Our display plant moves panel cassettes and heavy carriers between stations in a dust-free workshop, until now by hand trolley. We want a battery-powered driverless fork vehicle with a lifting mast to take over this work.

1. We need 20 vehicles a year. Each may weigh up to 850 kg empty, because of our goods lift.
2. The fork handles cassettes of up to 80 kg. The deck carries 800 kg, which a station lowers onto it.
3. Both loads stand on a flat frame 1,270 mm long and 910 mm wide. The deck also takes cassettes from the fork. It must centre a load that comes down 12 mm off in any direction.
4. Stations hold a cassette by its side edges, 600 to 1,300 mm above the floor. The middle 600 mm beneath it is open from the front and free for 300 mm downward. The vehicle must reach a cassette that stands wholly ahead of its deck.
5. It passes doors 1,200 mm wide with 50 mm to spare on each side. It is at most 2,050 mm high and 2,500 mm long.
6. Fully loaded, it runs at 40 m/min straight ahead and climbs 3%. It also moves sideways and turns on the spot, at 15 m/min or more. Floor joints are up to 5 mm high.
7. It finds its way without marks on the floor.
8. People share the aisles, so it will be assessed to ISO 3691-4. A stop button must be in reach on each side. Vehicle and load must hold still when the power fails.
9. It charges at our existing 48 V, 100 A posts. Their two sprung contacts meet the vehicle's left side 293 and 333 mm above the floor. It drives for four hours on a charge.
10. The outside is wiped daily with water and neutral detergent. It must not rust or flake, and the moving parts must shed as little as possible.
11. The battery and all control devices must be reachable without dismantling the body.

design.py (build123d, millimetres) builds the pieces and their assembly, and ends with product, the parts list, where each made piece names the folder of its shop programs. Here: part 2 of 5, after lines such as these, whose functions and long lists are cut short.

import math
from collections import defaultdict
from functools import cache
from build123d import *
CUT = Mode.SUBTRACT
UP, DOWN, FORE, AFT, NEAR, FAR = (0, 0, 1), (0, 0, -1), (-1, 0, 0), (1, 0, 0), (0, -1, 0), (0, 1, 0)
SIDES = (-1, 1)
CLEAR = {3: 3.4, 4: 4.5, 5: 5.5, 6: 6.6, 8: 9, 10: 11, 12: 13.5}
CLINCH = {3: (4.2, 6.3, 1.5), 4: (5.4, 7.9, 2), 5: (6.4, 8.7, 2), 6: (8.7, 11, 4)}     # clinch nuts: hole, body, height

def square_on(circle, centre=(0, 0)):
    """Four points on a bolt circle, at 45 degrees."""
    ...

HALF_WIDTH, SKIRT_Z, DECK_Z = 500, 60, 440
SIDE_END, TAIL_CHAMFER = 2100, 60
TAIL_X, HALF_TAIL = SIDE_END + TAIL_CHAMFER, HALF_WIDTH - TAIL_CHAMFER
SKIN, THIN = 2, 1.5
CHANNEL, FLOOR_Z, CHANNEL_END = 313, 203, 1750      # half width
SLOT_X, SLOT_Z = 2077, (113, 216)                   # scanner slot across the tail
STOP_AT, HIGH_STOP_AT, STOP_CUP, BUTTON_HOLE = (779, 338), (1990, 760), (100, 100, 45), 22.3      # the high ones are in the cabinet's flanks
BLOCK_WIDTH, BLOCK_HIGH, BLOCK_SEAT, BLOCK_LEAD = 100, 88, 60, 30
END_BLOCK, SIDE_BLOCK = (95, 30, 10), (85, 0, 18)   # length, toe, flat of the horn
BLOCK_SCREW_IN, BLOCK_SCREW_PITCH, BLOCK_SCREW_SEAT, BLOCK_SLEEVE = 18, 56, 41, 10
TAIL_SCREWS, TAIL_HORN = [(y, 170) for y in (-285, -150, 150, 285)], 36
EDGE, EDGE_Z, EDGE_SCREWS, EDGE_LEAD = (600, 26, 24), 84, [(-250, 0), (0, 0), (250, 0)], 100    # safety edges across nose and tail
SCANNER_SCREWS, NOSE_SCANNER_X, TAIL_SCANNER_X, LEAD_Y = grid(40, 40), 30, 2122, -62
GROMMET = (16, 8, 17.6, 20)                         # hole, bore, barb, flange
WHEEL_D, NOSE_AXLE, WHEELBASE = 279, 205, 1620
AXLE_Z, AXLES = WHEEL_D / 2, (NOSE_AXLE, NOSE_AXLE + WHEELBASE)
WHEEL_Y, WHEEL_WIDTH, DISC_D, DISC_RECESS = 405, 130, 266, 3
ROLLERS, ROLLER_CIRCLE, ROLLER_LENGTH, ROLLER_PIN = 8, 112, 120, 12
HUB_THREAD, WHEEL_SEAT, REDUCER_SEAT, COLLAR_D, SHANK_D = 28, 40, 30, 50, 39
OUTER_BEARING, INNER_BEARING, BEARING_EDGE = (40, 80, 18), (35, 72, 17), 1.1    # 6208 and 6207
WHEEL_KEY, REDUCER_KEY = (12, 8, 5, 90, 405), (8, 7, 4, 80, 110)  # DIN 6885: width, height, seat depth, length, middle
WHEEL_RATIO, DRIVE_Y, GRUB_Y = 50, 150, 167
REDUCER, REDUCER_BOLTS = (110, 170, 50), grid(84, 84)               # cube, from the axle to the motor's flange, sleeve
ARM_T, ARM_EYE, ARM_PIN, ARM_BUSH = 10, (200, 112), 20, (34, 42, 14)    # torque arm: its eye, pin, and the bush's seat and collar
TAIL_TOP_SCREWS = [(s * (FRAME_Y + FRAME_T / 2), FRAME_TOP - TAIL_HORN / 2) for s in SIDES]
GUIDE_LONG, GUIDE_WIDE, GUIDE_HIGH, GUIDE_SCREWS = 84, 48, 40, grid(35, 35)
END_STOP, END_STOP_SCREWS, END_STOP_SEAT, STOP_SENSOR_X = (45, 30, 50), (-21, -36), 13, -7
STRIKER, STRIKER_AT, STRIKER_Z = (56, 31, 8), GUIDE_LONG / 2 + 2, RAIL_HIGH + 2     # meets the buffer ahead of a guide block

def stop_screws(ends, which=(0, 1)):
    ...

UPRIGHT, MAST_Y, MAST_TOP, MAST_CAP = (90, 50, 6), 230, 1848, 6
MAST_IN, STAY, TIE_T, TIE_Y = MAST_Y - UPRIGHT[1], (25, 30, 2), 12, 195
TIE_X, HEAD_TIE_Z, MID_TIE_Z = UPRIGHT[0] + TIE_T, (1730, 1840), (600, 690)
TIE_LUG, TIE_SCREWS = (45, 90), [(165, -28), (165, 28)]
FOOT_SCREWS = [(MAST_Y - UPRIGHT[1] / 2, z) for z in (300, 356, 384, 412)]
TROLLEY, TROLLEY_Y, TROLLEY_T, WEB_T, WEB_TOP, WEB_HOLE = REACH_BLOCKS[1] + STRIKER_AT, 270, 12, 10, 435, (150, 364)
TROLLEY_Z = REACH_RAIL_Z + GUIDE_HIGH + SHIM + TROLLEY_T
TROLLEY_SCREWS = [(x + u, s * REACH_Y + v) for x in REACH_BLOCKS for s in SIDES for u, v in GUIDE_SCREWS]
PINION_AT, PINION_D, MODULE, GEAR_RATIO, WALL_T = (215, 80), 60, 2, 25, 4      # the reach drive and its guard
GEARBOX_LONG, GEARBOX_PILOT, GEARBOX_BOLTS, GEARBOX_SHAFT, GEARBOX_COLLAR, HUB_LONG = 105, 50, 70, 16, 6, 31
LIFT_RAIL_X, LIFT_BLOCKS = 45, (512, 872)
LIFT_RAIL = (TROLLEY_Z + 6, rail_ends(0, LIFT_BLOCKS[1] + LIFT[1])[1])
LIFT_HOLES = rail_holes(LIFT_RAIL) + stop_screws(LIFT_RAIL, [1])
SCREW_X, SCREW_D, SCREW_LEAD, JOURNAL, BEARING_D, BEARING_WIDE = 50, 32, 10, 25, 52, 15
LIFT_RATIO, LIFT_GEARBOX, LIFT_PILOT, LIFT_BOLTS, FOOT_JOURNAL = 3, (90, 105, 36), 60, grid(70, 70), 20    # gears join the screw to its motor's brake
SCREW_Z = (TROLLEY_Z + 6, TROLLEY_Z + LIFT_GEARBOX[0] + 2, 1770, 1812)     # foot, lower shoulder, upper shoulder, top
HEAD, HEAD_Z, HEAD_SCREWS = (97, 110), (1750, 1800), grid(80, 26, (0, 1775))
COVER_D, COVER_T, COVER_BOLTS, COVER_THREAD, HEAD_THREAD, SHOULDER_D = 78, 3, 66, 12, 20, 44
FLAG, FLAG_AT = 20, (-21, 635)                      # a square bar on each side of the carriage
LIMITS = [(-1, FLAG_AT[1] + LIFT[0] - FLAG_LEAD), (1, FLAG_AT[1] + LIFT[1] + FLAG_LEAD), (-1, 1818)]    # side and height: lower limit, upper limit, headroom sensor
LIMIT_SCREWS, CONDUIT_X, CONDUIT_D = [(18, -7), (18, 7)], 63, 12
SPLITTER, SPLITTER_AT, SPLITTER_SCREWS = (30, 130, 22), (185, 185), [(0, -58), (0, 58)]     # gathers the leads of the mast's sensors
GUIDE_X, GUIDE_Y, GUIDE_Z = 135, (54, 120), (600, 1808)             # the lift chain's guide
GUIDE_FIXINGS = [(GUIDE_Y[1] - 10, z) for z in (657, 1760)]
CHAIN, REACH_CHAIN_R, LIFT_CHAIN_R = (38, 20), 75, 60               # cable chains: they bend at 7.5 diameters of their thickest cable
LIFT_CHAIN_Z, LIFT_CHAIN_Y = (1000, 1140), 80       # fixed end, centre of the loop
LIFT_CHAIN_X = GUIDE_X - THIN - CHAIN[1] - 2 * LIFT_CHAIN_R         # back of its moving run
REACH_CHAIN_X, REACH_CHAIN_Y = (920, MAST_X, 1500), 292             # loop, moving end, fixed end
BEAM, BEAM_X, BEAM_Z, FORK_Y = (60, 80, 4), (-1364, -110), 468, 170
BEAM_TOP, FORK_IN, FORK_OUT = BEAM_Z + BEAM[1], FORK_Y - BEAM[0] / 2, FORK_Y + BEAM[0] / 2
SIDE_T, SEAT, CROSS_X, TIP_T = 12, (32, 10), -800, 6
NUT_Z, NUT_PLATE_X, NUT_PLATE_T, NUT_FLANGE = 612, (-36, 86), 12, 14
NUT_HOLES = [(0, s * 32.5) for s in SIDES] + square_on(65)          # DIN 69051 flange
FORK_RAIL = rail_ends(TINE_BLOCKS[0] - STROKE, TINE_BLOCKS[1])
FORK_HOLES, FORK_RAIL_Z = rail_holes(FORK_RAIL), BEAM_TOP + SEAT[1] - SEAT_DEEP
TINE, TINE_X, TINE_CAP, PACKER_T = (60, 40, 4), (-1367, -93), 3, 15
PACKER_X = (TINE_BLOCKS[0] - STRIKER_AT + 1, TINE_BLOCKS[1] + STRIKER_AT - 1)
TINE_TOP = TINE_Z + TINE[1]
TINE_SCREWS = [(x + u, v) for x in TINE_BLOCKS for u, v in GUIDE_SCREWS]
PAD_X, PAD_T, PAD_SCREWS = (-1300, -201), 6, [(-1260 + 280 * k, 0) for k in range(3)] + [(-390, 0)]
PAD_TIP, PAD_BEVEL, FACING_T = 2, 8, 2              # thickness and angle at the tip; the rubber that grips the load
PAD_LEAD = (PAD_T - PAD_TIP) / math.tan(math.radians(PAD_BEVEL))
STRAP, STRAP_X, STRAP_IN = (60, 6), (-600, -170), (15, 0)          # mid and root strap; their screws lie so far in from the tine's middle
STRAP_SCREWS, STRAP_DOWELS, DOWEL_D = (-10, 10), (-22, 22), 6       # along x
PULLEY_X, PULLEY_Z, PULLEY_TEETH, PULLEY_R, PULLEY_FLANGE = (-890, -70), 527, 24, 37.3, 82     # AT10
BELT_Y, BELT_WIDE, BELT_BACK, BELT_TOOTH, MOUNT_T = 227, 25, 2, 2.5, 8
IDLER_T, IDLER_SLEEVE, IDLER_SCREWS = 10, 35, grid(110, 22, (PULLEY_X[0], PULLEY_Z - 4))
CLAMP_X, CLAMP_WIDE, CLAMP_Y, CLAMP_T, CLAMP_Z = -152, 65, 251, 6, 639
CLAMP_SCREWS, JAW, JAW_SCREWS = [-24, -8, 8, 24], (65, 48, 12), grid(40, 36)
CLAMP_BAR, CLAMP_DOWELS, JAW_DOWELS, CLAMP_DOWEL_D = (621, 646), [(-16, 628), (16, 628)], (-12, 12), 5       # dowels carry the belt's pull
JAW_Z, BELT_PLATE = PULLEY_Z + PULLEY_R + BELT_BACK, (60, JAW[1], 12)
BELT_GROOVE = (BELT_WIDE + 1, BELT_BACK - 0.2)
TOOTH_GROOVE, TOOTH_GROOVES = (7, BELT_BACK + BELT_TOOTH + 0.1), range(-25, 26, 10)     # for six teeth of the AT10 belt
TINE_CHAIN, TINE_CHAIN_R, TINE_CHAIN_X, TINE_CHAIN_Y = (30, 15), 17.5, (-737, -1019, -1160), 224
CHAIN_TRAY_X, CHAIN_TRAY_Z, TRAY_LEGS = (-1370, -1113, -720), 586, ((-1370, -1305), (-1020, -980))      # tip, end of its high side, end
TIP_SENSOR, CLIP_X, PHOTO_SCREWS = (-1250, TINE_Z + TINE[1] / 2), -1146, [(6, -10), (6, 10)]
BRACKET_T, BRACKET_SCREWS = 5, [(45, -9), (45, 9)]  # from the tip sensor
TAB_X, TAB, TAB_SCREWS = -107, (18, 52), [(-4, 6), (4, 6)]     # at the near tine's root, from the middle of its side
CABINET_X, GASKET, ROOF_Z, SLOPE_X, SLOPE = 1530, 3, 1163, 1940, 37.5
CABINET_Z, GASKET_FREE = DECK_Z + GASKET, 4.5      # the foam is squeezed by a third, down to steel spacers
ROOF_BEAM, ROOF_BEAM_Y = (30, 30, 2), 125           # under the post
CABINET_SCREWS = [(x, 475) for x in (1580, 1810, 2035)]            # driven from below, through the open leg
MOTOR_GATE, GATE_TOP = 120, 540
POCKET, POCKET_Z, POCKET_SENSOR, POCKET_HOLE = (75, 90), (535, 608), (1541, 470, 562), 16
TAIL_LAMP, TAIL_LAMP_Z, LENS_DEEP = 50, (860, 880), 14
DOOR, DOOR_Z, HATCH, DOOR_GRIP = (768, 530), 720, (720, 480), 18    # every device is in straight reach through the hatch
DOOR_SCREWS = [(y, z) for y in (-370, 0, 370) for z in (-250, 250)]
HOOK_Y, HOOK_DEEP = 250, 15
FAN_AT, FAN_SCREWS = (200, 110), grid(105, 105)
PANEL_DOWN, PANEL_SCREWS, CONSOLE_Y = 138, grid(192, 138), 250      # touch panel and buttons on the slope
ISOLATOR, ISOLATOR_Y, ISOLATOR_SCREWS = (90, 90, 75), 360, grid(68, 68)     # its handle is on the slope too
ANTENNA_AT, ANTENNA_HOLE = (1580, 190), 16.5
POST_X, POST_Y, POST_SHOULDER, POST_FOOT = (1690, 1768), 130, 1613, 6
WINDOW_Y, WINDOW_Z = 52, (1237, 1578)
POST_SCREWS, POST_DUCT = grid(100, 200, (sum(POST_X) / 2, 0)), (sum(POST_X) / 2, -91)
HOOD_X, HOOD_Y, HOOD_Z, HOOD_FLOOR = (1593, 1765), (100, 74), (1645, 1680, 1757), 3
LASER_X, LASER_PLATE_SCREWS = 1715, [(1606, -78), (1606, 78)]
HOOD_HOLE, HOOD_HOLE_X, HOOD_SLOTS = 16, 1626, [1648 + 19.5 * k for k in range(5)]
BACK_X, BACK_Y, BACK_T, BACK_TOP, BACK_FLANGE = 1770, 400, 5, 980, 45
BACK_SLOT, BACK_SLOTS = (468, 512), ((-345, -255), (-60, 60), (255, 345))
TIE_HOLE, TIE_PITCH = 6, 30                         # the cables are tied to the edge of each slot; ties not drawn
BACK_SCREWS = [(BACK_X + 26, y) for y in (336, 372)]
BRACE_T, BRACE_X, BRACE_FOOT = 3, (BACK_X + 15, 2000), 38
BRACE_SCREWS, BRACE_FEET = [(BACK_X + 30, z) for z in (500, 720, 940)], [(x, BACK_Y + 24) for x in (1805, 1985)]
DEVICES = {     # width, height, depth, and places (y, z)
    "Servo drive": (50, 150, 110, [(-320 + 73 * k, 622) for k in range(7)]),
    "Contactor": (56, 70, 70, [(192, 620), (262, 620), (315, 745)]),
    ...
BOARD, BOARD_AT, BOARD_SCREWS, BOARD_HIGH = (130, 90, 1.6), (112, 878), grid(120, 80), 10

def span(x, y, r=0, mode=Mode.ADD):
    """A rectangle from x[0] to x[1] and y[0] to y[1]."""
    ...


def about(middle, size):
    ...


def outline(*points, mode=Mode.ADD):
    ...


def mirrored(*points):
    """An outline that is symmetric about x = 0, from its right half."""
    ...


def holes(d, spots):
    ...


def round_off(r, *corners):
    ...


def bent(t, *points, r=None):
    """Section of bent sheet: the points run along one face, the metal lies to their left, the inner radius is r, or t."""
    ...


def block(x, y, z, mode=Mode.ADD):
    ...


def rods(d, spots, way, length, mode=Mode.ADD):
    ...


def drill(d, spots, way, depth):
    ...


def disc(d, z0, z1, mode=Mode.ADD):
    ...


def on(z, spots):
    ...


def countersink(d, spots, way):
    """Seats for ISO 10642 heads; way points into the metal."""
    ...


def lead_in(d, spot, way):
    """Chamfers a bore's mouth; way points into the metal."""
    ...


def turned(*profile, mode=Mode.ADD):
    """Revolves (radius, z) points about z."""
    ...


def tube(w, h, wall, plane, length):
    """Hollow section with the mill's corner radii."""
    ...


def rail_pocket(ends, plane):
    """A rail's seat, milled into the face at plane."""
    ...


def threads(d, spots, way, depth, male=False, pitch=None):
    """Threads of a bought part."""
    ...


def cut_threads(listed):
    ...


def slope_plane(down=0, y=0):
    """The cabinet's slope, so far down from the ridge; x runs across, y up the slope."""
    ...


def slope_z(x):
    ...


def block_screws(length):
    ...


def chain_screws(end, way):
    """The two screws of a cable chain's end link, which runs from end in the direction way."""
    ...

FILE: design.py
def make_tail_skin():
    """Draws off to the rear, for the battery."""
    (low, high), half, edge = SLOT_Z, HALF_WIDTH - SKIN - 0.5, HALF_TAIL - 2
    with BuildPart() as p:
        with BuildSketch(Plane.XZ):
            bent(SKIN, (TAIL_X, SKIRT_Z), (TAIL_X, low), (SLOT_X, low), (SLOT_X, high), (TAIL_X, high), (TAIL_X, DECK_Z))
        extrude(amount=half, both=True)
        with BuildSketch():
            for s in SIDES:
                outline((SIDE_END + SKIN, s * half), (TAIL_X - 6, s * (HALF_TAIL + 5.5)), (TAIL_X - 6, s * edge), (TAIL_X, s * edge), (TAIL_X, s * half))
        extrude(amount=DECK_Z, mode=CUT)
        drill(CLEAR[6], [(SLOT_X, y, z) for y, z in TAIL_SCREWS], FORE, SKIN)
        drill(GROMMET[0], [(SLOT_X, LEAD_Y, AXLE_Z)], FORE, SKIN)
        drill(CLEAR[4], [(TAIL_X, y, EDGE_Z) for y, z in EDGE_SCREWS] + [(TAIL_X, y, z) for y, z in TAIL_TOP_SCREWS], FORE, SKIN)
        drill(10, [(TAIL_X, EDGE_LEAD, EDGE_Z)], FORE, SKIN)
        drill(CLEAR[3], [(TAIL_SCANNER_X + x, y, low) for x, y in SCANNER_SCREWS], DOWN, SKIN)
    return p.part


def load_block_foot(toe, horn):
    """Where the horn's lead-in meets the seat."""
    return toe + horn + (BLOCK_HIGH - BLOCK_SEAT) * math.tan(math.radians(BLOCK_LEAD))


def load_block(length, toe, horn):
    back = [(toe, BLOCK_HIGH), (toe, toe), (0, toe)] if toe else [(0, BLOCK_HIGH)]
    with BuildPart() as p:
        with BuildSketch(Plane.XZ):
            outline((0, 0), (length, 0), (length, BLOCK_SEAT), (load_block_foot(toe, horn), BLOCK_SEAT), (toe + horn, BLOCK_HIGH), *back)
        extrude(amount=BLOCK_WIDTH / 2, both=True)
        drill(BLOCK_SLEEVE, on(0, block_screws(length)), UP, BLOCK_SEAT)
        drill(12, on(BLOCK_SCREW_SEAT, block_screws(length)), UP, BLOCK_SEAT)
    return p.part


def make_end_block():
    return load_block(*END_BLOCK)


def make_side_block():
    return load_block(*SIDE_BLOCK)


# ---------------------------------------------------------------- cabinet, post and hood

def make_near_cabinet_side():
    out, square = -HALF_WIDTH, SIDE_END - 2 * THIN * math.tan(math.pi / 8)
    foot, eaves, slant = CABINET_Z + 3 * THIN, slope_z(SIDE_END), TAIL_CHAMFER * math.sqrt(2)
    with BuildPart() as p:
        with BuildSketch(Plane.XY.offset(CABINET_Z)):
            bent(THIN, (square - 3, out), (SIDE_END, out), (TAIL_X, -HALF_TAIL))
        extrude(amount=eaves - CABINET_Z)
        with BuildSketch(Plane((SIDE_END, out, 0), x_dir=(1, 1, 0), z_dir=(1, -1, 0))):
            outline((2, eaves), (slant, slope_z(TAIL_X)), (slant, eaves))
        extrude(amount=2 * THIN, both=True, mode=CUT)
        with BuildSketch(Plane.XZ.offset(HALF_WIDTH)):
            outline((CABINET_X, foot), (square, foot), (square, eaves), (SLOPE_X, ROOF_Z), (CABINET_X, ROOF_Z))
            span((CABINET_X, CABINET_X + POCKET[0]), POCKET_Z, mode=CUT)
            span(about(HIGH_STOP_AT[0], STOP_CUP[0]), about(HIGH_STOP_AT[1], STOP_CUP[1]), 2, CUT)
        extrude(amount=-THIN)
        with BuildSketch(Plane.YZ.offset(CABINET_X + THIN)):
            bent(THIN, (out, foot + 5), (out, CABINET_Z), (out + 45, CABINET_Z))
        extrude(amount=square - CABINET_X - THIN - 6)
        block((SIDE_END - TAIL_LAMP, TAIL_X + 1), (out, 0), TAIL_LAMP_Z, CUT)
        drill(CLINCH[6][0], [(x, -y, CABINET_Z) for x, y in CABINET_SCREWS], UP, THIN)
    return p.part


def make_far_cabinet_side():
    return mirror(make_near_cabinet_side(), Plane.XZ)


def make_cabinet_front():
    edge = HALF_WIDTH - THIN
    with BuildPart() as p:
        with BuildSketch():
            span((-edge, edge), (CABINET_Z, ROOF_Z - SKIN))
            span((-MOTOR_GATE, MOTOR_GATE), (CABINET_Z, GATE_TOP), mode=CUT)
            for s in SIDES:
                span((s * (HALF_WIDTH - POCKET[1]), s * edge), POCKET_Z, mode=CUT)
        extrude(amount=THIN)
    return p.part


def make_cabinet_roof():
    edge, run = HALF_WIDTH - THIN, 1 / math.cos(math.radians(SLOPE))
    start, end = (SIDE_END - SLOPE_X - 0.7) * run, (TAIL_X - SLOPE_X) * run
    with BuildPart() as p:
        with BuildSketch(Plane.XZ):
            bent(SKIN, (TAIL_X, slope_z(TAIL_X)), (SLOPE_X, ROOF_Z), (CABINET_X, ROOF_Z))
        extrude(amount=edge, both=True)
        with BuildSketch(slope_plane()):
            for s in SIDES:
                outline((s * edge, -start), (s * (edge - TAIL_CHAMFER - 0.7), -end), (s * edge, -end))
            span(about(0, 180), about(-PANEL_DOWN, 126), 3)
            with Locations(*[(y, -PANEL_DOWN) for y in (-CONSOLE_Y, CONSOLE_Y, ISOLATOR_Y)]):
                Circle(BUTTON_HOLE / 2)
            with Locations(*[(ISOLATOR_Y + x, y - PANEL_DOWN) for x, y in ISOLATOR_SCREWS]):
                Circle(CLEAR[4] / 2)
            with Locations(*[(x, y - PANEL_DOWN) for x, y in PANEL_SCREWS]):
                Circle(CLINCH[4][0] / 2)
        extrude(amount=2 * SKIN, both=True, mode=CUT)
        drill(CLEAR[6], on(ROOF_Z, POST_SCREWS), DOWN, SKIN)
        drill(GROMMET[0], [(*POST_DUCT, ROOF_Z)], DOWN, SKIN)
        drill(ANTENNA_HOLE, [(*ANTENNA_AT, ROOF_Z)], DOWN, SKIN)
    return p.part


def make_roof_beam():
    with BuildPart() as p:
        tube(*ROOF_BEAM, Plane.YZ.offset(CABINET_X + THIN), SLOPE_X - CABINET_X - 2 * THIN - SKIN)
    return p.part


def make_cabinet_back():
    edge = HALF_TAIL - THIN / math.sqrt(2)
    with BuildPart() as p:
        with BuildSketch():
            span((-edge, edge), (CABINET_Z, slope_z(TAIL_X) - SKIN * math.cos(math.radians(SLOPE))))
            span(about(0, HATCH[0]), about(DOOR_Z, HATCH[1]), 15, CUT)
            for s in SIDES:
                span((s * (HALF_TAIL - TAIL_LAMP), s * edge), TAIL_LAMP_Z, mode=CUT)
            holes(CLINCH[4][0], [(y, DOOR_Z + z) for y, z in DOOR_SCREWS])
        extrude(amount=SKIN)
    return p.part


def make_cabinet_door():
    """Its upper edge is folded out for a grip."""
    top = DOOR[1] / 2
    with BuildPart() as p:
        with BuildSketch(Plane.YZ):
            bent(THIN, (-top, 0), (top, 0), (top, DOOR_GRIP))
        extrude(amount=DOOR[0] / 2, both=True)
        fillet(p.edges().filter_by(Axis.Z).group_by(Axis.Y)[0], 10)
        drill(CLEAR[4], on(0, DOOR_SCREWS + [(FAN_AT[0] + x, FAN_AT[1] + y) for x, y in FAN_SCREWS]), UP, THIN)
        with BuildSketch():
            with Locations(FAN_AT, (-FAN_AT[0], -FAN_AT[1])), GridLocations(1, 12, 1, 8):
                SlotOverall(90, 6)
        extrude(amount=THIN, mode=CUT)
    return p.part


def make_door_hook():
    """The door hangs on the hatch's sill when its screws are out; the origin is on the sill, at the door."""
    slot = -SKIN - 0.5
    with BuildPart() as p:
        with BuildSketch():
            outline((0, 0), (0, 30), (-14, 20), (-14, -HOOK_DEEP), (slot - 2, -HOOK_DEEP), (slot, 4 - HOOK_DEEP), (slot, 0))
        extrude(amount=3)
    return p.part


def make_cabinet_gasket():
    """Drawn at its free thickness."""
    with BuildPart() as p:
        with BuildSketch():
            span((CABINET_X, SIDE_END - 5), (HALF_WIDTH - 45, HALF_WIDTH - 2))
            holes(15, CABINET_SCREWS)
        extrude(amount=GASKET_FREE)
    return p.part


def make_pocket_wall():
    """Back and side of the sensor pocket; the origin is in its corner, at half height."""
    with BuildPart() as p:
        with BuildSketch():
            bent(THIN, (THIN - POCKET[0], 0), (0, 0), (0, THIN - POCKET[1]))
        extrude(amount=(POCKET_Z[1] - POCKET_Z[0]) / 2, both=True)
        drill(GROMMET[0], [(-POCKET_HOLE, 0, 0)], FAR, THIN)
    return p.part


def make_pocket_plate():
    with BuildPart() as p:
        with BuildSketch():
            span((THIN - POCKET[0], 4), (THIN - POCKET[1], 4))
        extrude(amount=THIN)
    return p.part


def make_pocket_bracket():
    """Stands in the pocket; the origin is the sensor's middle."""
    with BuildPart() as p:
        with BuildSketch():
            span((0, 42), (POCKET_Z[0] - POCKET_SENSOR[2], 20))
            round_off(8, (42, 20))
            holes(3, PHOTO_SCREWS)
        extrude(amount=3)
    return p.part


def make_tail_lens():
    """The origin is where the side and the back would meet."""
    c, end, d = TAIL_CHAMFER, TAIL_CHAMFER + TAIL_LAMP - 0.3, LENS_DEEP
    inner = c + d * math.tan(math.pi / 8)
    with BuildPart() as p:
        with BuildSketch():
            outline((end, 0), (end, d), (inner, d), (d, inner), (d, end), (0, end), (0, c), (c, 0))
        extrude(amount=TAIL_LAMP_Z[1] - TAIL_LAMP_Z[0])
    return p.part


def make_post_foot():
    with BuildPart() as p:
        with BuildSketch():
            span((POST_X[0] - 22, POST_X[1] + 22), about(0, 2 * POST_Y + 20), 8)
            holes(6, POST_SCREWS)
            holes(GROMMET[0], [POST_DUCT])
        extrude(amount=POST_FOOT)
    return p.part


def make_post_face():
    with BuildPart() as p:
        with BuildSketch():
            mirrored((POST_Y, ROOF_Z + POST_FOOT), (POST_Y, POST_SHOULDER), (POST_Y - HOOD_Z[0] + POST_SHOULDER, HOOD_Z[0]))
            span((-WINDOW_Y, WINDOW_Y), WINDOW_Z, 2, CUT)
        extrude(amount=SKIN)
    return p.part


def make_post_band():
    with BuildPart() as p:
        with BuildSketch(Plane.YZ):
            bent(SKIN, (POST_Y, ROOF_Z + POST_FOOT), (POST_Y, POST_SHOULDER), (POST_Y - HOOD_Z[0] + POST_SHOULDER, HOOD_Z[0]))
        extrude(amount=(POST_X[1] - POST_X[0]) / 2 - SKIN, both=True)
    return p.part


def make_window_liner():
    """Half of the post's window, about the window's middle."""
    high = (WINDOW_Z[1] - WINDOW_Z[0]) / 2
    with BuildPart() as p:
        with BuildSketch(Plane.YZ):
            bent(SKIN, (-WINDOW_Y, high), (WINDOW_Y, high), (WINDOW_Y, -high))
        extrude(amount=(POST_X[1] - POST_X[0]) / 2 - SKIN, both=True)
    return p.part


def make_hood_floor():
    with BuildPart() as p:
        with BuildSketch():
            span(HOOD_X, about(0, 2 * (HOOD_Y[0] - SKIN)))
            holes(CLEAR[3], LASER_PLATE_SCREWS)
            holes(GROMMET[3] + 2, [(LASER_X + 10, LEAD_Y)])
            holes(HOOD_HOLE, [(HOOD_HOLE_X, 0)])
        extrude(amount=HOOD_FLOOR)
    return p.part


def make_hood():
    (wide, narrow), (low, knee, top) = HOOD_Y, HOOD_Z
    with BuildPart() as p:
        with BuildSketch(Plane.YZ.offset(HOOD_X[0])):
            bent(SKIN, (wide, low), (wide, knee), (narrow, top), (-narrow, top), (-wide, knee), (-wide, low))
        extrude(amount=HOOD_X[1] - HOOD_X[0])
        for s in SIDES:
            rise = Vector(0, s * (narrow - wide), top - knee)
            with BuildSketch(Plane((0, s * wide, knee), x_dir=AFT, z_dir=Vector(AFT).cross(rise))):
                with Locations(*[(x, 37) for x in HOOD_SLOTS]):
                    SlotOverall(60, 7, rotation=113)
                for x, back in zip(HOOD_X, (12, -6)):
                    outline((x, 3), (x + back, rise.length - 5), (x + back, rise.length + 5), (x, rise.length + 5))
            extrude(amount=2 * SKIN, both=True, mode=CUT)
        for x, back in zip(HOOD_X, (12, -6)):
            block((x, x + back), (-wide, wide), (top - 4, top), CUT)
    return p.part


def make_laser_plate():
    with BuildPart() as p:
        with BuildSketch():
            span((HOOD_X[0] + 3, HOOD_X[1] - 8), (-88, 88), 6)
            span((HOOD_X[0] + 18, LASER_X - 40), (-60, 60), 10, CUT)
            holes(3, LASER_PLATE_SCREWS)
            holes(CLEAR[3], [(LASER_X + x, y) for x, y in SCANNER_SCREWS])
            holes(GROMMET[0], [(LASER_X + 10, LEAD_Y)])
        extrude(amount=3)
        countersink(3, [(LASER_X + x, y, 0) for x, y in SCANNER_SCREWS], UP)
    return p.part


def device_screws(name):
    w, h, d, places = DEVICES[name]
    return [(y, z + s * (h / 2 + 7)) for y, z in places for s in SIDES]


def make_backplate():
    """Carries drives and controls inside the cabinet, and spreads their heat"""
    relief, lip = 3 * BACK_T, BACK_X + BACK_FLANGE
    with BuildPart() as p:
        with BuildSketch(Plane.XY.offset(DECK_Z + relief)):
            bent(BACK_T, (lip, BACK_Y), (BACK_X, BACK_Y), (BACK_X, -BACK_Y), (lip, -BACK_Y), r=8)
        extrude(amount=BACK_TOP - DECK_Z - 2 * relief)
        with BuildSketch(Plane.XZ):
            bent(BACK_T, (lip, BACK_TOP), (BACK_X, BACK_TOP), (BACK_X, DECK_Z), (lip, DECK_Z), r=8)
        extrude(amount=BACK_Y - relief, both=True)
        drill(CLEAR[6], [(x, s * y, DECK_Z) for x, y in BACK_SCREWS for s in SIDES], UP, BACK_T)
        drill(CLINCH[6][0], [(x, -BACK_Y, z) for x, z in BRACE_SCREWS], FAR, 2 * BACK_Y)
        with BuildSketch(Plane.YZ.offset(BACK_X)):
            for y in BACK_SLOTS:
                span(y, BACK_SLOT, 15)
                with Locations((sum(y) / 2, BACK_SLOT[1] + 2 * TIE_HOLE)), GridLocations(TIE_PITCH, 0, 3, 1):
                    Circle(TIE_HOLE / 2)
            with Locations(*[spot for name in DEVICES for spot in device_screws(name)]):
                Circle(2)
            with Locations(*[(BOARD_AT[0] + y, BOARD_AT[1] + z) for y, z in BOARD_SCREWS]):
                Circle(1.5)
        extrude(amount=BACK_T, mode=CUT)
    return p.part


def make_near_brace():
    """Stays the backplate to the deck, so that it rings far above the 6 Hz of the wheels' rollers"""
    (front, back), knee, top = BRACE_X, DECK_Z + 30, BRACE_SCREWS[-1][1] + 20
    with BuildPart() as p:
        with BuildSketch(Plane.YZ.offset(front)):
            bent(BRACE_T, (-BACK_Y - BRACE_FOOT, DECK_Z), (-BACK_Y, DECK_Z), (-BACK_Y, knee))
        extrude(amount=back - front)
        with BuildSketch(Plane.XZ.offset(BACK_Y)):
            outline((front, knee), (back, knee), (front + 30, top), (front, top))
            holes(CLEAR[6], BRACE_SCREWS)
        extrude(amount=BRACE_T)
        drill(CLEAR[6], [(x, -y, DECK_Z) for x, y in BRACE_FEET], UP, BRACE_T)
    return p.part


def make_far_brace():
    return mirror(make_near_brace(), Plane.XZ)


def make_interface_board():
    with BuildPart() as p:
        with BuildSketch():
            Rectangle(*BOARD[:2])
            holes(3.2, BOARD_SCREWS)
        extrude(amount=BOARD[2])
    return p.part


# ---------------------------------------------------------------- mast

def lift_buffer_spots():
    return [(40, s * (FORK_IN - SIDE_T / 2)) for s in SIDES]


def splitter_screws():
    return [(SPLITTER_AT[0] + x, SPLITTER_AT[1] + y) for x, y in SPLITTER_SCREWS]


def make_trolley_plate():
    """Runs on the reach rails"""
    with BuildPart() as p:
        with BuildSketch():
            RectangleRounded(2 * TROLLEY, 2 * TROLLEY_Y, 4)
            span((35 - TROLLEY, -30), (-150, 150), 30, CUT)
            span((125, TROLLEY - 35), (-150, 10), 30, CUT)
            holes(CLEAR[6], TROLLEY_SCREWS)
            holes(6, lift_buffer_spots())
            holes(4, splitter_screws())
            holes(LIFT_PILOT + 0.3, [(SCREW_X, 0)])
            holes(CLEAR[8], [(SCREW_X + x, y) for x, y in LIFT_BOLTS])
            holes(GEARBOX_PILOT + 0.3, [PINION_AT])
            holes(CLEAR[5], square_on(GEARBOX_BOLTS, PINION_AT))
        extrude(amount=TROLLEY_T)
        countersink(5, on(0, square_on(GEARBOX_BOLTS, PINION_AT)), UP)
    return p.part


def make_trolley_web():
    with BuildPart() as p:
        with BuildSketch():
            outline((5 - TROLLEY, TROLLEY_Z), (TROLLEY - 5, TROLLEY_Z), (TROLLEY - 5, TROLLEY_Z + 40), (125, WEB_TOP), (5 - TROLLEY, WEB_TOP))
            round_off(10, (5 - TROLLEY, WEB_TOP))
            holes(44, [WEB_HOLE])
        extrude(amount=WEB_T)
    return p.part


def make_trolley_wall():
    """The uprights are screwed to it, and the lift gearbox reaches through it"""
    with BuildPart() as p:
        with BuildSketch():
            span(about(0, 2 * (TROLLEY_Y - WEB_T)), (TROLLEY_Z, WEB_TOP))
            span(about(0, LIFT_GEARBOX[0] + 14), (0, SCREW_Z[1] + 8), 10, CUT)
            holes(10, [(s * y, z) for y, z in FOOT_SCREWS for s in SIDES])
        extrude(amount=TIE_T)
    return p.part


def make_pinion_guard():
    """Hangs under the trolley, open toward the rack"""
    (x, y), r = PINION_AT, PINION_D / 2 + MODULE + 4 + WALL_T
    with BuildPart() as p:
        with BuildSketch(Plane.XY.offset(FLOOR_Z + 9)):
            bent(WALL_T, (x - r, y + 21), (x - r, y - r), (x + r, y - r), (x + r, y + 21))
        extrude(amount=TROLLEY_Z - TROLLEY_T - FLOOR_Z - 9)
    return p.part


def make_chain_lug():
    """Takes the moving end of a reach chain"""
    with BuildPart() as p:
        with BuildSketch():
            span((-32, 2), (TROLLEY_Y, REACH_CHAIN_Y + 14))
            holes(CLEAR[3], [(x, REACH_CHAIN_Y) for x in chain_screws(0, -1)])
        extrude(amount=3)
    return p.part


def upright(side):
    """About its own middle. Its seat is milled once stay, lugs and cap are welded on; the mast is then screwed together"""
    deep, wide, wall = UPRIGHT
    with BuildPart() as p:
        tube(deep, wide, wall, Plane.XY.offset(TROLLEY_Z), MAST_TOP - MAST_CAP - TROLLEY_Z)
        rail_pocket(LIFT_RAIL, Plane((LIFT_RAIL_X - deep / 2, -side * wide / 2, 0), x_dir=UP, z_dir=(0, -side, 0)))
        drill(8, [(deep / 2, 0, z) for y, z in FOOT_SCREWS], FORE, wall + 1)
        drill(6, [(LIFT_RAIL_X - deep / 2, -side * wide / 2, z) for z in LIFT_HOLES], (0, side, 0), wall + 1)
        drill(3, [(x - deep / 2, side * wide / 2, z + v) for s, z in LIMITS if s == side for x, v in LIMIT_SCREWS], (0, -side, 0), wall + 1)
    return p.part


def make_near_upright():
    return upright(-1)


def make_far_upright():
    return upright(1)


def make_upright_cap():
    with BuildPart() as p:
        with BuildSketch():
            RectangleRounded(UPRIGHT[0] + 2, UPRIGHT[1] + 2, 4)
            holes(6.6, [(0, 0)])    # vents the welded tube
        extrude(amount=MAST_CAP)
    return p.part


def make_mast_stay():
    with BuildPart() as p:
        tube(*STAY, Plane.XY.offset(WEB_TOP), HEAD_TIE_Z[1] - WEB_TOP)
    return p.part


def make_tie_lug():
    """About its half height."""
    with BuildPart() as p:
        with BuildSketch():
            span((TIE_Y - TIE_LUG[0], TIE_Y), about(0, TIE_LUG[1]))
            holes(8, TIE_SCREWS)
        extrude(amount=TIE_T)
    return p.part


def tie_screws(heights):
    return [(s * y, sum(heights) / 2 + z) for s in SIDES for y, z in TIE_SCREWS]


def tie_outline(heights):
    """The wide holes let the carriage set the uprights' distance before the screws are tightened."""
    span(about(0, 2 * TIE_Y - 6), heights)
    holes(10, tie_screws(heights))


def make_head_tie():
    with BuildPart() as p:
        with BuildSketch():
            tie_outline(HEAD_TIE_Z)
            holes(CLEAR[8], HEAD_SCREWS)
            holes(5, GUIDE_FIXINGS[1:])
        extrude(amount=TIE_T)
    return p.part


def make_mid_tie():
    with BuildPart() as p:
        with BuildSketch():
            tie_outline(MID_TIE_Z)
            span((-135, 30), about(sum(MID_TIE_Z) / 2, 40), 15, CUT)
            holes(5, GUIDE_FIXINGS[:1])
        extrude(amount=TIE_T)
    return p.part


def make_chain_guide():
    back = TIE_X + TIE_T
    with BuildPart() as p:
        with BuildSketch(Plane.XY.offset(GUIDE_Z[0])):
            bent(THIN, (back, GUIDE_Y[0]), (GUIDE_X, GUIDE_Y[0]), (GUIDE_X, GUIDE_Y[1]), (back, GUIDE_Y[1]))
        extrude(amount=GUIDE_Z[1] - GUIDE_Z[0])
        drill(CLEAR[5], [(GUIDE_X, y, z) for y, z in GUIDE_FIXINGS], FORE, THIN)
        drill(CLEAR[3], [(GUIDE_X, LIFT_CHAIN_Y, z) for z in chain_screws(LIFT_CHAIN_Z[0], 1)], FORE, THIN)
    return p.part


def make_head_block():
    """The ball screw hangs from it on two 7205 bearings; the origin is on the screw, in the top face."""
    back, high = TIE_X - SCREW_X, HEAD_Z[1] - HEAD_Z[0]
    with BuildPart() as p:
        with BuildSketch():
            span((back - HEAD[0], back), about(0, HEAD[1]))
            round_off(20, *[(back - HEAD[0], s * HEAD[1] / 2) for s in SIDES])
        extrude(amount=-high)
        drill(BEARING_D, [(0, 0, 0)], DOWN, 2 * BEARING_WIDE)
        drill(SHOULDER_D, [(0, 0, 0)], DOWN, high)
        lead_in(BEARING_D, (0, 0, 0), DOWN)
        drill(5, on(0, square_on(COVER_BOLTS)), DOWN, COVER_THREAD)
        drill(8, [(back, y, z - HEAD_Z[1]) for y, z in HEAD_SCREWS], FORE, HEAD_THREAD)
    return p.part


def make_bearing_cover():
    with BuildPart() as p:
        with BuildSketch():
            Circle(COVER_D / 2)
            holes(SHOULDER_D, [(0, 0)])
            holes(CLEAR[5], square_on(COVER_BOLTS))
        extrude(amount=COVER_T)
    return p.part


# ---------------------------------------------------------------- carriage and fork

def carriage_screws():
    return [(LIFT_RAIL_X + u, z + v) for z in LIFT_BLOCKS for u, v in GUIDE_SCREWS]


def make_carriage_cheek():
    top, back = LIFT_BLOCKS[1] + STRIKER_AT, NUT_PLATE_X[1]
    with BuildPart() as p:
        with BuildSketch():
            outline((-310, BEAM_Z), (back, BEAM_Z), (back, top), (14, top), (14, 650), (-40, 650), (-70, 606), (-125, 580), (-310, BEAM_TOP - 8))
            span(about(PULLEY_X[1], 66), about(PULLEY_Z, 66), 6, CUT)
            holes(CLEAR[6], carriage_screws())
        extrude(amount=SIDE_T)
    return p.part


def make_nut_plate():
    """Hangs from the ball nut's flange by six screws"""
    half = FORK_IN - SIDE_T
    with BuildPart() as p:
        with BuildSketch():
            span(NUT_PLATE_X, (-half, half))
            holes(SCREW_D + 4, [(SCREW_X, 0)])
            holes(8, [(SCREW_X + x, y) for x, y in NUT_HOLES])
            span(about(LIFT_CHAIN_X + CHAIN[1] / 2, 16), about(LIFT_CHAIN_Y, 32), 6, CUT)
        extrude(amount=NUT_PLATE_T)
    return p.part


def make_nut_rib():
    half = FORK_IN - SIDE_T
    with BuildPart() as p:
        with BuildSketch():
            span((-half, half), (NUT_Z - 40, NUT_Z))
        extrude(amount=SIDE_T)
    return p.part


def make_lift_chain_lug():
    """Takes the moving end of the lift chain"""
    z = NUT_Z + NUT_PLATE_T
    with BuildPart() as p:
        with BuildSketch():
            span(about(LIFT_CHAIN_Y, 30), (z, z + 40))
            holes(CLEAR[3], [(LIFT_CHAIN_Y, h) for h in chain_screws(z + 8, 1)])
        extrude(amount=3)
    return p.part


def make_near_beam():
    with BuildPart() as p:
        tube(*BEAM, Plane.YZ.offset(BEAM_X[0]), BEAM_X[1] - BEAM_X[0])
        drill(CLEAR[6], [(x, -BEAM[0] / 2, z - BEAM_Z - BEAM[1] / 2) for x, z in IDLER_SCREWS], FAR, BEAM[2] + 1)
        drill(18, [(PULLEY_X[0], -BEAM[0] / 2, PULLEY_Z - BEAM_Z - BEAM[1] / 2)], FAR, BEAM[2] + 1)
    return p.part


def make_idler_nut_plate():
    """Lies inside the near beam, plug-welded through the hole behind the idler"""
    with BuildPart() as p:
        with BuildSketch():
            span(about(PULLEY_X[0], 130), (PULLEY_Z - 24, BEAM_TOP - 1.5 * BEAM[2]), 3)
            holes(6, IDLER_SCREWS)
        extrude(amount=6)
    return p.part


def make_far_beam():
    with BuildPart() as p:
        tube(*BEAM, Plane.YZ.offset(BEAM_X[0]), BEAM_X[1] - BEAM_X[0])
    return p.part


def make_cross_tube():
    with BuildPart() as p:
        tube(*TINE, Plane.XZ.offset(-FORK_IN), 2 * FORK_IN)
    return p.part


def make_tip_plate():
    with BuildPart() as p:
        with BuildSketch():
            span((-FORK_OUT, FORK_OUT), (BEAM_Z, BEAM_TOP), 6)
        extrude(amount=TIP_T)
    return p.part


def rail_seat_blank():
    with BuildPart() as p:
        with BuildSketch():
            span((FORK_RAIL[0] - END_STOP[0] - 4, FORK_RAIL[1] + END_STOP[0] + 4), about(0, SEAT[0]))
        extrude(amount=SEAT[1])
    return p.part


def make_rail_seat():
    """Both seats are milled in one set-up, on the welded carriage."""
    with BuildPart() as p:
        add(rail_seat_blank())
        rail_pocket(FORK_RAIL, Plane.XY.offset(SEAT[1]))
        drill(6, [(x, 0, 0) for x in FORK_HOLES + stop_screws(FORK_RAIL)], UP, SEAT[1])
    return p.part


def make_gearbox_plate():
    at = (PULLEY_X[1], PULLEY_Z)
    with BuildPart() as p:
        with BuildSketch():
            outline((-195, BEAM_Z + 8), (-30, BEAM_Z + 8), (-30, PULLEY_Z + 36), (-102, PULLEY_Z + 36), (-116, BEAM_TOP - 7), (-195, BEAM_TOP - 7))
            holes(GEARBOX_PILOT + 0.3, [at])
            holes(CLEAR[5], square_on(GEARBOX_BOLTS, at))
        extrude(amount=MOUNT_T)
        countersink(5, on(MOUNT_T, square_on(GEARBOX_BOLTS, at)), DOWN)
    return p.part


def make_idler_plate():
    """Slides on its slots to tension the belt."""
    with BuildPart() as p:
        with BuildSketch():
            span(about(PULLEY_X[0], 144), (PULLEY_Z - 27, BEAM_TOP - 2), 4)
            with Locations(*IDLER_SCREWS):
                SlotOverall(15.5, 7.5, mode=CUT)
            holes(10, [(PULLEY_X[0], PULLEY_Z)])
        extrude(amount=IDLER_T)
    return p.part


def make_chain_tray():
    """Beyond its high side the floor runs on under the whole chain, on a second leg"""
    y, z, (tip, side, end) = -FORK_OUT, CHAIN_TRAY_Z - SKIN, CHAIN_TRAY_X
    with BuildPart() as p:
        with BuildSketch(Plane.YZ.offset(tip)):
            bent(SKIN, (y, BEAM_Z), (y, z + SKIN), (y - 44, z + SKIN), (y - 44, z + 22))
        extrude(amount=end - tip)
        for x in ((TRAY_LEGS[0][1], TRAY_LEGS[1][0]), (TRAY_LEGS[1][1], end)):
            block(x, (y - 7, y), (BEAM_Z, z + SKIN), CUT)
        block((side, end), (y - 47, y - 39), (z, z + 22), CUT)
        drill(CLEAR[3], [(x, -TINE_CHAIN_Y, z) for x in chain_screws(TINE_CHAIN_X[2], 1)], UP, SKIN)
    return p.part


def make_lift_flag():
    """Passes 5 mm before a limit sensor's eye."""
    with BuildPart() as p:
        with BuildSketch():
            Rectangle(FLAG, FLAG)
        extrude(amount=MAST_Y + 12 - FORK_IN)
    return p.part


def strap_holes(side, along):
    """On the tine of that side, from the tine's middle."""
    return [(x + u, -side * v) for x, v in zip(STRAP_X, STRAP_IN) for u in along]

def tine(side):
    """About the middle of its underside."""
    wide, high, wall = TINE
    with BuildPart() as p:
        tube(wide, high, wall, Plane((TINE_X[0], 0, high / 2), x_dir=FAR, z_dir=AFT), TINE_X[1] - TINE_X[0])
        drill(CLEAR[6], on(0, TINE_SCREWS), UP, wall + 1)
        drill(12, on(high, TINE_SCREWS), DOWN, wall + 1)
        drill(4, on(high, PAD_SCREWS + strap_holes(side, STRAP_SCREWS)), DOWN, wall + 1)
        drill(DOWEL_D, on(high, strap_holes(side, STRAP_DOWELS)), DOWN, wall + 1)
        if side < 0:
            drill(3, [(at + x, -wide / 2, high / 2 + z) for at, spots in ((TIP_SENSOR[0], BRACKET_SCREWS), (TAB_X, TAB_SCREWS)) for x, z in spots], FAR, wall + 1)
    return p.part


def make_near_tine():
    return tine(-1)


def make_far_tine():
    return tine(1)


def make_tine_cap():
    with BuildPart() as p:
        with BuildSketch():
            RectangleRounded(*TINE[:2], 1.5 * TINE[2])
        extrude(amount=TINE_CAP)
    return p.part


def make_sensor_bracket():
    with BuildPart() as p:
        with BuildSketch():
            span((-8, BRACKET_SCREWS[0][0] + 7), (-16, 16), 3)
            holes(3, PHOTO_SCREWS)
            holes(CLEAR[3], BRACKET_SCREWS)
        extrude(amount=BRACKET_T)
    return p.part


def make_tine_tab():
    (wide, high), top = TAB, 12
    with BuildPart() as p:
        with BuildSketch():
            span(about(0, wide), (top - high, top))
            round_off(7, *[(s * wide / 2, top - high) for s in SIDES])
            holes(CLEAR[3], TAB_SCREWS)
            holes(6, [(0, top - high + wide / 2)])
        extrude(amount=SKIN)
    return p.part


def make_tine_chain_lug():
    z = CHAIN_TRAY_Z + 2 * TINE_CHAIN_R + TINE_CHAIN[1]
    with BuildPart() as p:
        with BuildSketch(Plane.YZ.offset(TINE_CHAIN_X[1] - 2)):
            bent(SKIN, (-TINE_CHAIN_Y - 14, z), (-FORK_OUT, z), (-FORK_OUT, z + 14))
        extrude(amount=34)
        drill(CLEAR[3], [(x, -TINE_CHAIN_Y, z) for x in chain_screws(TINE_CHAIN_X[1], 1)], UP, SKIN)
    return p.part


def make_tine_packer():
    with BuildPart() as p:
        with BuildSketch():
            span(PACKER_X, about(0, TINE[0]))
            holes(CLEAR[6], TINE_SCREWS)
        extrude(amount=PACKER_T)
    return p.part


def pad_outline(side, tip):
    span((tip, PAD_X[1]), about(0, TINE[0] + 4), 4)
    span(about(STRAP_X[0], STRAP[0] + 1), (-side * 1, -side * TINE[0]), mode=CUT)


def pad_blank(side):
    with BuildPart() as p:
        with BuildSketch():
            pad_outline(side, PAD_X[0])
            holes(CLEAR[4], PAD_SCREWS)
        extrude(amount=PAD_T)
        countersink(4, on(PAD_T, PAD_SCREWS), DOWN)
    return p.part


def tine_pad(side):
    with BuildPart() as p:
        add(pad_blank(side))
        with BuildSketch(Plane.XZ):
            outline((PAD_X[0], PAD_TIP), (PAD_X[0] + PAD_LEAD, PAD_T), (PAD_X[0], PAD_T))
        extrude(amount=TINE[0], both=True, mode=CUT)
    return p.part


def pad_facing(side):
    with BuildPart() as p:
        with BuildSketch():
            pad_outline(side, PAD_X[0] + 30)
            holes(10, PAD_SCREWS)
        extrude(amount=FACING_T)
    return p.part


def make_near_facing():
    return pad_facing(-1)


def make_far_facing():
    return pad_facing(1)


def make_near_pad():
    return tine_pad(-1)


def make_far_pad():
    return tine_pad(1)


def strap(half, inward):
    """Two dowels at each end take the far tine along; they are reamed with the tines on their rails."""
    screws, dowels = ([(u, s * (FORK_Y - inward)) for u in along for s in SIDES] for along in (STRAP_SCREWS, STRAP_DOWELS))
    with BuildPart() as p:
        with BuildSketch():
            RectangleRounded(STRAP[0], 2 * half, 3)
            holes(CLEAR[4], screws)
            holes(DOWEL_D, dowels)
        extrude(amount=STRAP[1])
        countersink(4, on(STRAP[1], screws), DOWN)
    return p.part


def make_mid_strap():
    return strap(FORK_Y - 2, STRAP_IN[0])


def make_root_strap():
    return strap(FORK_OUT, STRAP_IN[1])


def make_clamp_spacer():
    """Welded to the near tine."""
    long = CLAMP_Y - FORK_OUT
    with BuildPart() as p:
        with BuildSketch():
            span(about(0, CLAMP_WIDE), CLAMP_BAR)
        extrude(amount=long)
        drill(6, [(x, CLAMP_Z, long) for x in CLAMP_SCREWS], DOWN, 12)
        drill(CLAMP_DOWEL_D, on(long, CLAMP_DOWELS), DOWN, 12)
    return p.part


def make_clamp_plate():
    """Its dowel holes are drilled and reamed on into spacer and jaw once it is screwed to both; the three then stay a set"""
    half, low, top, jaw = CLAMP_WIDE / 2, JAW_Z - 6, TINE_TOP - 2, (0, JAW_Z + JAW[2] / 2)
    with BuildPart() as p:
        with BuildSketch():
            with BuildLine():
                Polyline((-half, low), (-half, top), (half, top), (half, low))
                ThreePointArc((half, low), (0, low - 9), (-half, low))
            make_face()
            holes(CLEAR[6], [jaw] + [(x, CLAMP_Z) for x in CLAMP_SCREWS])
            holes(CLAMP_DOWEL_D, CLAMP_DOWELS + [(x, jaw[1]) for x in JAW_DOWELS])
        extrude(amount=CLAMP_T)
        countersink(6, on(CLAMP_T, [jaw]), DOWN)
    return p.part


def make_belt_jaw():
    with BuildPart() as p:
        with BuildSketch():
            Rectangle(*JAW[:2])
            holes(CLEAR[5], JAW_SCREWS)
        extrude(amount=JAW[2])
        drill(6, [(0, -JAW[1] / 2, JAW[2] / 2)], FAR, 14)
        drill(CLAMP_DOWEL_D, [(x, -JAW[1] / 2, JAW[2] / 2) for x in JAW_DOWELS], FAR, 12)
    return p.part


def make_belt_plate():
    """Squeezes the belt until its two lands meet the jaw, and holds six of its teeth."""
    long, wide, high = BELT_PLATE
    with BuildPart() as p:
        with BuildSketch():
            Rectangle(long, wide)
            holes(5, JAW_SCREWS)
        extrude(amount=-high)
        block(about(0, long), about(0, BELT_GROOVE[0]), (-BELT_GROOVE[1], 0), CUT)
        for x in TOOTH_GROOVES:
            block(about(x, TOOTH_GROOVE[0]), about(0, wide), (-TOOTH_GROOVE[1], 0), CUT)
        drill(CLEAR[5], on(0, JAW_SCREWS), DOWN, TOOTH_GROOVE[1])
    return p.part


# ---------------------------------------------------------------- bought: fasteners

def hex_socket(across, top, deep):
    with BuildSketch(Plane.XY.offset(top)) as socket:
        RegularPolygon(across / 2, 6, major_radius=False)
    extrude(socket.sketch, amount=-deep, mode=CUT)


@cache
def make_screw(name):
    """ISO4762 cap, ISO7380 button, ISO10642 countersunk or ISO4026 set screw."""
    standard, size = name.split()
    d, long = map(int, size[1:].split("x"))
    r = d / 2
    shank = [(0, -long), (r - 0.1 * d, -long), (r, 0.1 * d - long)]
    with BuildPart() as p:
        if standard == "ISO4762":
            head, key = {3: (5.5, 2.5), 4: (7, 3), 5: (8.5, 4), 6: (10, 5), 8: (13, 6), 10: (16, 8), 12: (18, 10)}[d]
            turned(*shank, (r, 0), (head / 2, 0), (head / 2, 0.9 * d), (head / 2 - 0.1 * d, d), (0, d))
            hex_socket(key, d, 0.55 * d)
        elif standard == "ISO7380":
            head, key = {3: (5.7, 2), 4: (7.6, 2.5), 5: (9.5, 3), 6: (10.5, 4)}[d]
            turned(*shank, (r, 0), (head / 2, 0), (head / 2, 0.1 * d), (0.4 * head, 0.35 * d), (0.65 * key, 0.55 * d), (0, 0.55 * d))
            hex_socket(key, 0.55 * d, 0.35 * d)
        elif standard == "ISO10642":
            turned(*shank, (r, -0.62 * d), (1.12 * d, 0), (0, 0))
            hex_socket({3: 2, 4: 2.5, 5: 3, 6: 4}[d], 0, 0.4 * d)
        else:
            turned(*shank, (r, 0), (0, 0))
            hex_socket(d / 2, 0, 0.4 * d)
    return p.part


def make_sleeve():
    """Takes the screw's preload off a plastic block."""
    with BuildPart() as p:
        disc(BLOCK_SLEEVE, 0, BLOCK_SCREW_SEAT)
        disc(11.8, BLOCK_SCREW_SEAT, BLOCK_SCREW_SEAT + 1)
        disc(CLEAR[6], 0, BLOCK_SCREW_SEAT + 1, CUT)
    return p.part


def make_nut(d, across, high):
    with BuildPart() as p:
        with BuildSketch():
            RegularPolygon(across / 2, 6, major_radius=False)
            holes(d, [(0, 0)])
        extrude(amount=high)
    return p.part


def make_clinch_nut(d):
    hole, body, high = CLINCH[d]
    with BuildPart() as p:
        turned((d / 2, -0.9), (hole / 2, -0.9), (hole / 2, 0), (body / 2, 0), (body / 2, high), (d / 2, high))
    return p.part


def make_ring(bore, outside, wide):
    with BuildPart() as p:
        disc(outside, 0, wide)
        disc(bore, 0, wide, CUT)
    return p.part


def make_race(bore, outside, wide, edge=0.6):
    with BuildPart() as p:
        disc(outside, 0, wide)
        disc(bore, 0, wide, CUT)
        chamfer(p.edges().filter_by(GeomType.CIRCLE), edge)
    return p.part


def make_deep_groove(size, inner):
    (bore, outside, wide), play = size, 0.05 * (not inner)
    split = bore + 12 + 2 * play
    with BuildPart() as p:
        add(make_race(*((bore, split) if inner else (split, outside)), wide, BEARING_EDGE))
        with BuildPart(mode=Mode.ADD if inner else CUT):
            disc(split + 12, *about(wide / 2, 10 + 2 * play))
            disc(bore + 1, 0, wide, CUT)
    return p.part


def make_dowel(d, long):
    with BuildPart() as p:
        disc(d, 0, long)
        chamfer(p.edges().filter_by(GeomType.CIRCLE), d / 10)
    return p.part


def make_key(wide, high, deep, long, at):
    with BuildPart() as p:
        with BuildSketch(Plane((0, -deep, at), x_dir=UP, z_dir=FAR)):
            SlotOverall(long, wide)
        extrude(amount=high)
    return p.part


def keyway(bore, wide, rise, z):
    """A bore with its keyway toward +y."""
    disc(bore, *z, CUT)
    block(about(0, wide), (0, bore / 2 + rise), z, CUT)


ROCK_BUFFER_THREADS = threads(4, [(0, 0, 0)], DOWN, 6, male=True)
BUFFER_THREADS = threads(6, [(0, 0, 0)], DOWN, 8, male=True)


def make_buffer(d, high, stud):
    with BuildPart() as p:
        turned((0, 0), (d / 2, 0), (d / 2, high - 1), (d / 2 - 1, high), (0, high))
        cut_threads(stud)
    return p.part


# ---------------------------------------------------------------- bought: wheels and drives

def roller_places(hand):
    """In the wheel: each roller's middle, with z along its pin."""
    return [Rot(0, 0, 360 / ROLLERS * k) * Location(Plane((0, ROLLER_CIRCLE, 0), x_dir=FAR, z_dir=(1, 0, hand))) for k in range(ROLLERS)]


def make_wheel(hand):
    """Hub, side discs and roller pins of a Mecanum wheel."""
    face, end = WHEEL_WIDTH / 2, ROLLER_LENGTH / 2
    with BuildPart() as p:
        half = [(55, 40), (DISC_D / 2, 40), (DISC_D / 2, face - 1.5), (DISC_D / 2 - 1.5, face)]
        turned((0, -face), *[(r, -z) for r, z in reversed(half)], *half, (89, face), (87, face - DISC_RECESS), (0, face - DISC_RECESS))
        with Locations(*roller_places(hand)):
            Cylinder(28.5, ROLLER_LENGTH + 0.6, mode=CUT)
            with Locations((0, 0, end + 32), (0, 0, -end - 32)):
                Cylinder(12.5, 40, mode=CUT)
            Cylinder(ROLLER_PIN / 2, ROLLER_LENGTH + 46)
            with Locations((0, 0, end + 16), (0, 0, -end - 16)):
                Cylinder(8.5, 8)
        with Locations((0, 0, face - DISC_RECESS)), PolarLocations(41, 8, 22.5):
            Cylinder(7.5, 14, mode=CUT)
            with Locations((0, 0, -3.5)):
                Cylinder(6, 7)
            Cylinder(3, 8, mode=CUT)
        drill(6, [(0, s * 41, face - DISC_RECESS) for s in SIDES], DOWN, 3)
        keyway(WHEEL_SEAT, WHEEL_KEY[0], 3.3, (-face, face))
        turned((0, -face), (WHEEL_SEAT / 2 + 2.5, -face), (WHEEL_SEAT / 2, 2.5 - face), (0, 2.5 - face), mode=CUT)
    return p.part


def make_roller():
    end, belly = ROLLER_LENGTH / 2, WHEEL_D / 2 - ROLLER_CIRCLE
    with BuildPart() as p:
        with BuildSketch(Plane.XZ):
            with BuildLine():
                Polyline((20.4, -end), (ROLLER_PIN / 2 + 0.04, -end), (ROLLER_PIN / 2 + 0.04, end), (20.4, end))
                ThreePointArc((20.4, end), (belly, 0), (20.4, -end))
            make_face()
        revolve(axis=Axis.Z)
    return p.part


def make_arm_bush():
    """Tight in its eye and on its pin, so the drive reverses without play."""
    seat, collar, long = ARM_BUSH
    with BuildPart() as p:
        disc(seat + 0.3, 0, ARM_T)
        disc(collar, ARM_T, ARM_T + long)
        disc(ARM_PIN - 0.5, 0, ARM_T + long, CUT)
    return p.part


SERVOS = {750: (80, 70, 90, 6, 19, 35, 150), 400: (60, 50, 70, 4, 14, 30, 140)}  # flange, pilot, bolt circle, screw, shaft, its length, body
SERVO_FLANGE = 8


def servo_plugs(watts):
    """The mouths of the power-and-brake plug and of the encoder plug."""
    size, *_, long = SERVOS[watts]
    return [(0, size / 2 + 16, z) for z in (55 - long, 18 - long)]


def make_servo(watts):
    """Flange face at z = 0; stator, brake and encoder cap follow toward -z."""
    size, pilot, circle, screw, shaft, _, long = SERVOS[watts]
    with BuildPart() as p:
        with BuildSketch():
            RectangleRounded(size, size, 4)
            holes(CLEAR[screw], square_on(circle))
        extrude(amount=-SERVO_FLANGE)
        for inset, z0, z1 in ((0, SERVO_FLANGE, long - 72), (1, long - 72, long - 70), (0, long - 70, long - 34), (1.5, long - 34, long)):
            with BuildSketch(Plane.XY.offset(-z0)):
                Rectangle(size - 2 * inset, size - 2 * inset)
                Rectangle(circle - 2 * screw - 4, circle - 2 * screw - 4, rotation=45, mode=Mode.INTERSECT)
            extrude(amount=z0 - z1)
        disc(pilot, 0, 3)
        rods(18, servo_plugs(watts), NEAR, 20)
        disc(shaft + 0.1, -15, 3, CUT)
        disc(size / 2 + 0.1, -70.05, -14.95, CUT)
    return p.part


def make_servo_shaft(watts):
    size, _, _, _, shaft, long, _ = SERVOS[watts]
    key = 6 if shaft > 17 else 5
    with BuildPart() as p:
        disc(size / 2, -70, -15)
        turned((0, -15), (shaft / 2, -15), (shaft / 2, long - 0.5), (shaft / 2 - 0.5, long), (0, long))
        block(about(0, key), (0, shaft / 2 + key / 2 - 0.5), (8, long - 2))
    return p.part


def make_input_hub(watts, stem=0):
    _, _, _, _, shaft, long, _ = SERVOS[watts]
    key = 6 if shaft > 17 else 5
    with BuildPart() as p:
        disc(shaft + 13, 4, long + 4.9)
        disc(shaft + 19, 14, 22)
        if stem:
            disc(20, long, stem)
        keyway(shaft, key, key / 2 - 0.2, (4, long + 1))
    return p.part


def angle_threads(size, bolts):
    cube, neck, _ = size
    return threads(8, on(0, bolts), DOWN, 16) + threads(6, [(neck, y, z - cube / 2) for y, z in square_on(90)], FORE, 14)


def angle_stem(size):
    """From the motor's flange to the crown wheel."""
    cube, neck, sleeve = size
    return neck - sleeve / 2 - 10.5


def make_angle_gearbox(size, bolts, pilot=0):
    """Right-angle gearbox with a hollow output: its mounting face at z = 0, its motor on +x."""
    cube, neck, sleeve = size
    flange = [(neck, 0, -cube / 2)]
    with BuildPart() as p:
        with BuildSketch():
            RectangleRounded(cube, cube, 6)
        extrude(amount=-cube)
        rods(cube - 20, flange, FORE, neck)
        with BuildSketch(Plane(flange[0], x_dir=UP, z_dir=FORE)):
            RectangleRounded(80, 80, 4)
        extrude(amount=20)
        if pilot:
            disc(pilot, 0, 4)
        disc(sleeve + 0.1, -cube, 4, CUT)
        disc(sleeve + 20.1, *about(-cube / 2, 50.1), CUT)
        for d, deep in ((70, 3.5), (32.1, 40), (20.1, neck)):
            drill(d, flange, FORE, deep)
        drill(38.1, [(neck - 13.95, 0, -cube / 2)], FORE, 8.1)
        cut_threads(angle_threads(size, bolts))
    return p.part


GRUB_WAYS = [Vector(NEAR).rotate(Axis.Z, s * 25) for s in SIDES]
SLEEVE_THREADS = [t for way in GRUB_WAYS for t in threads(8, [tuple(way * REDUCER[2] / 2 + (0, 0, GRUB_Y - DRIVE_Y))], -way, 11)]
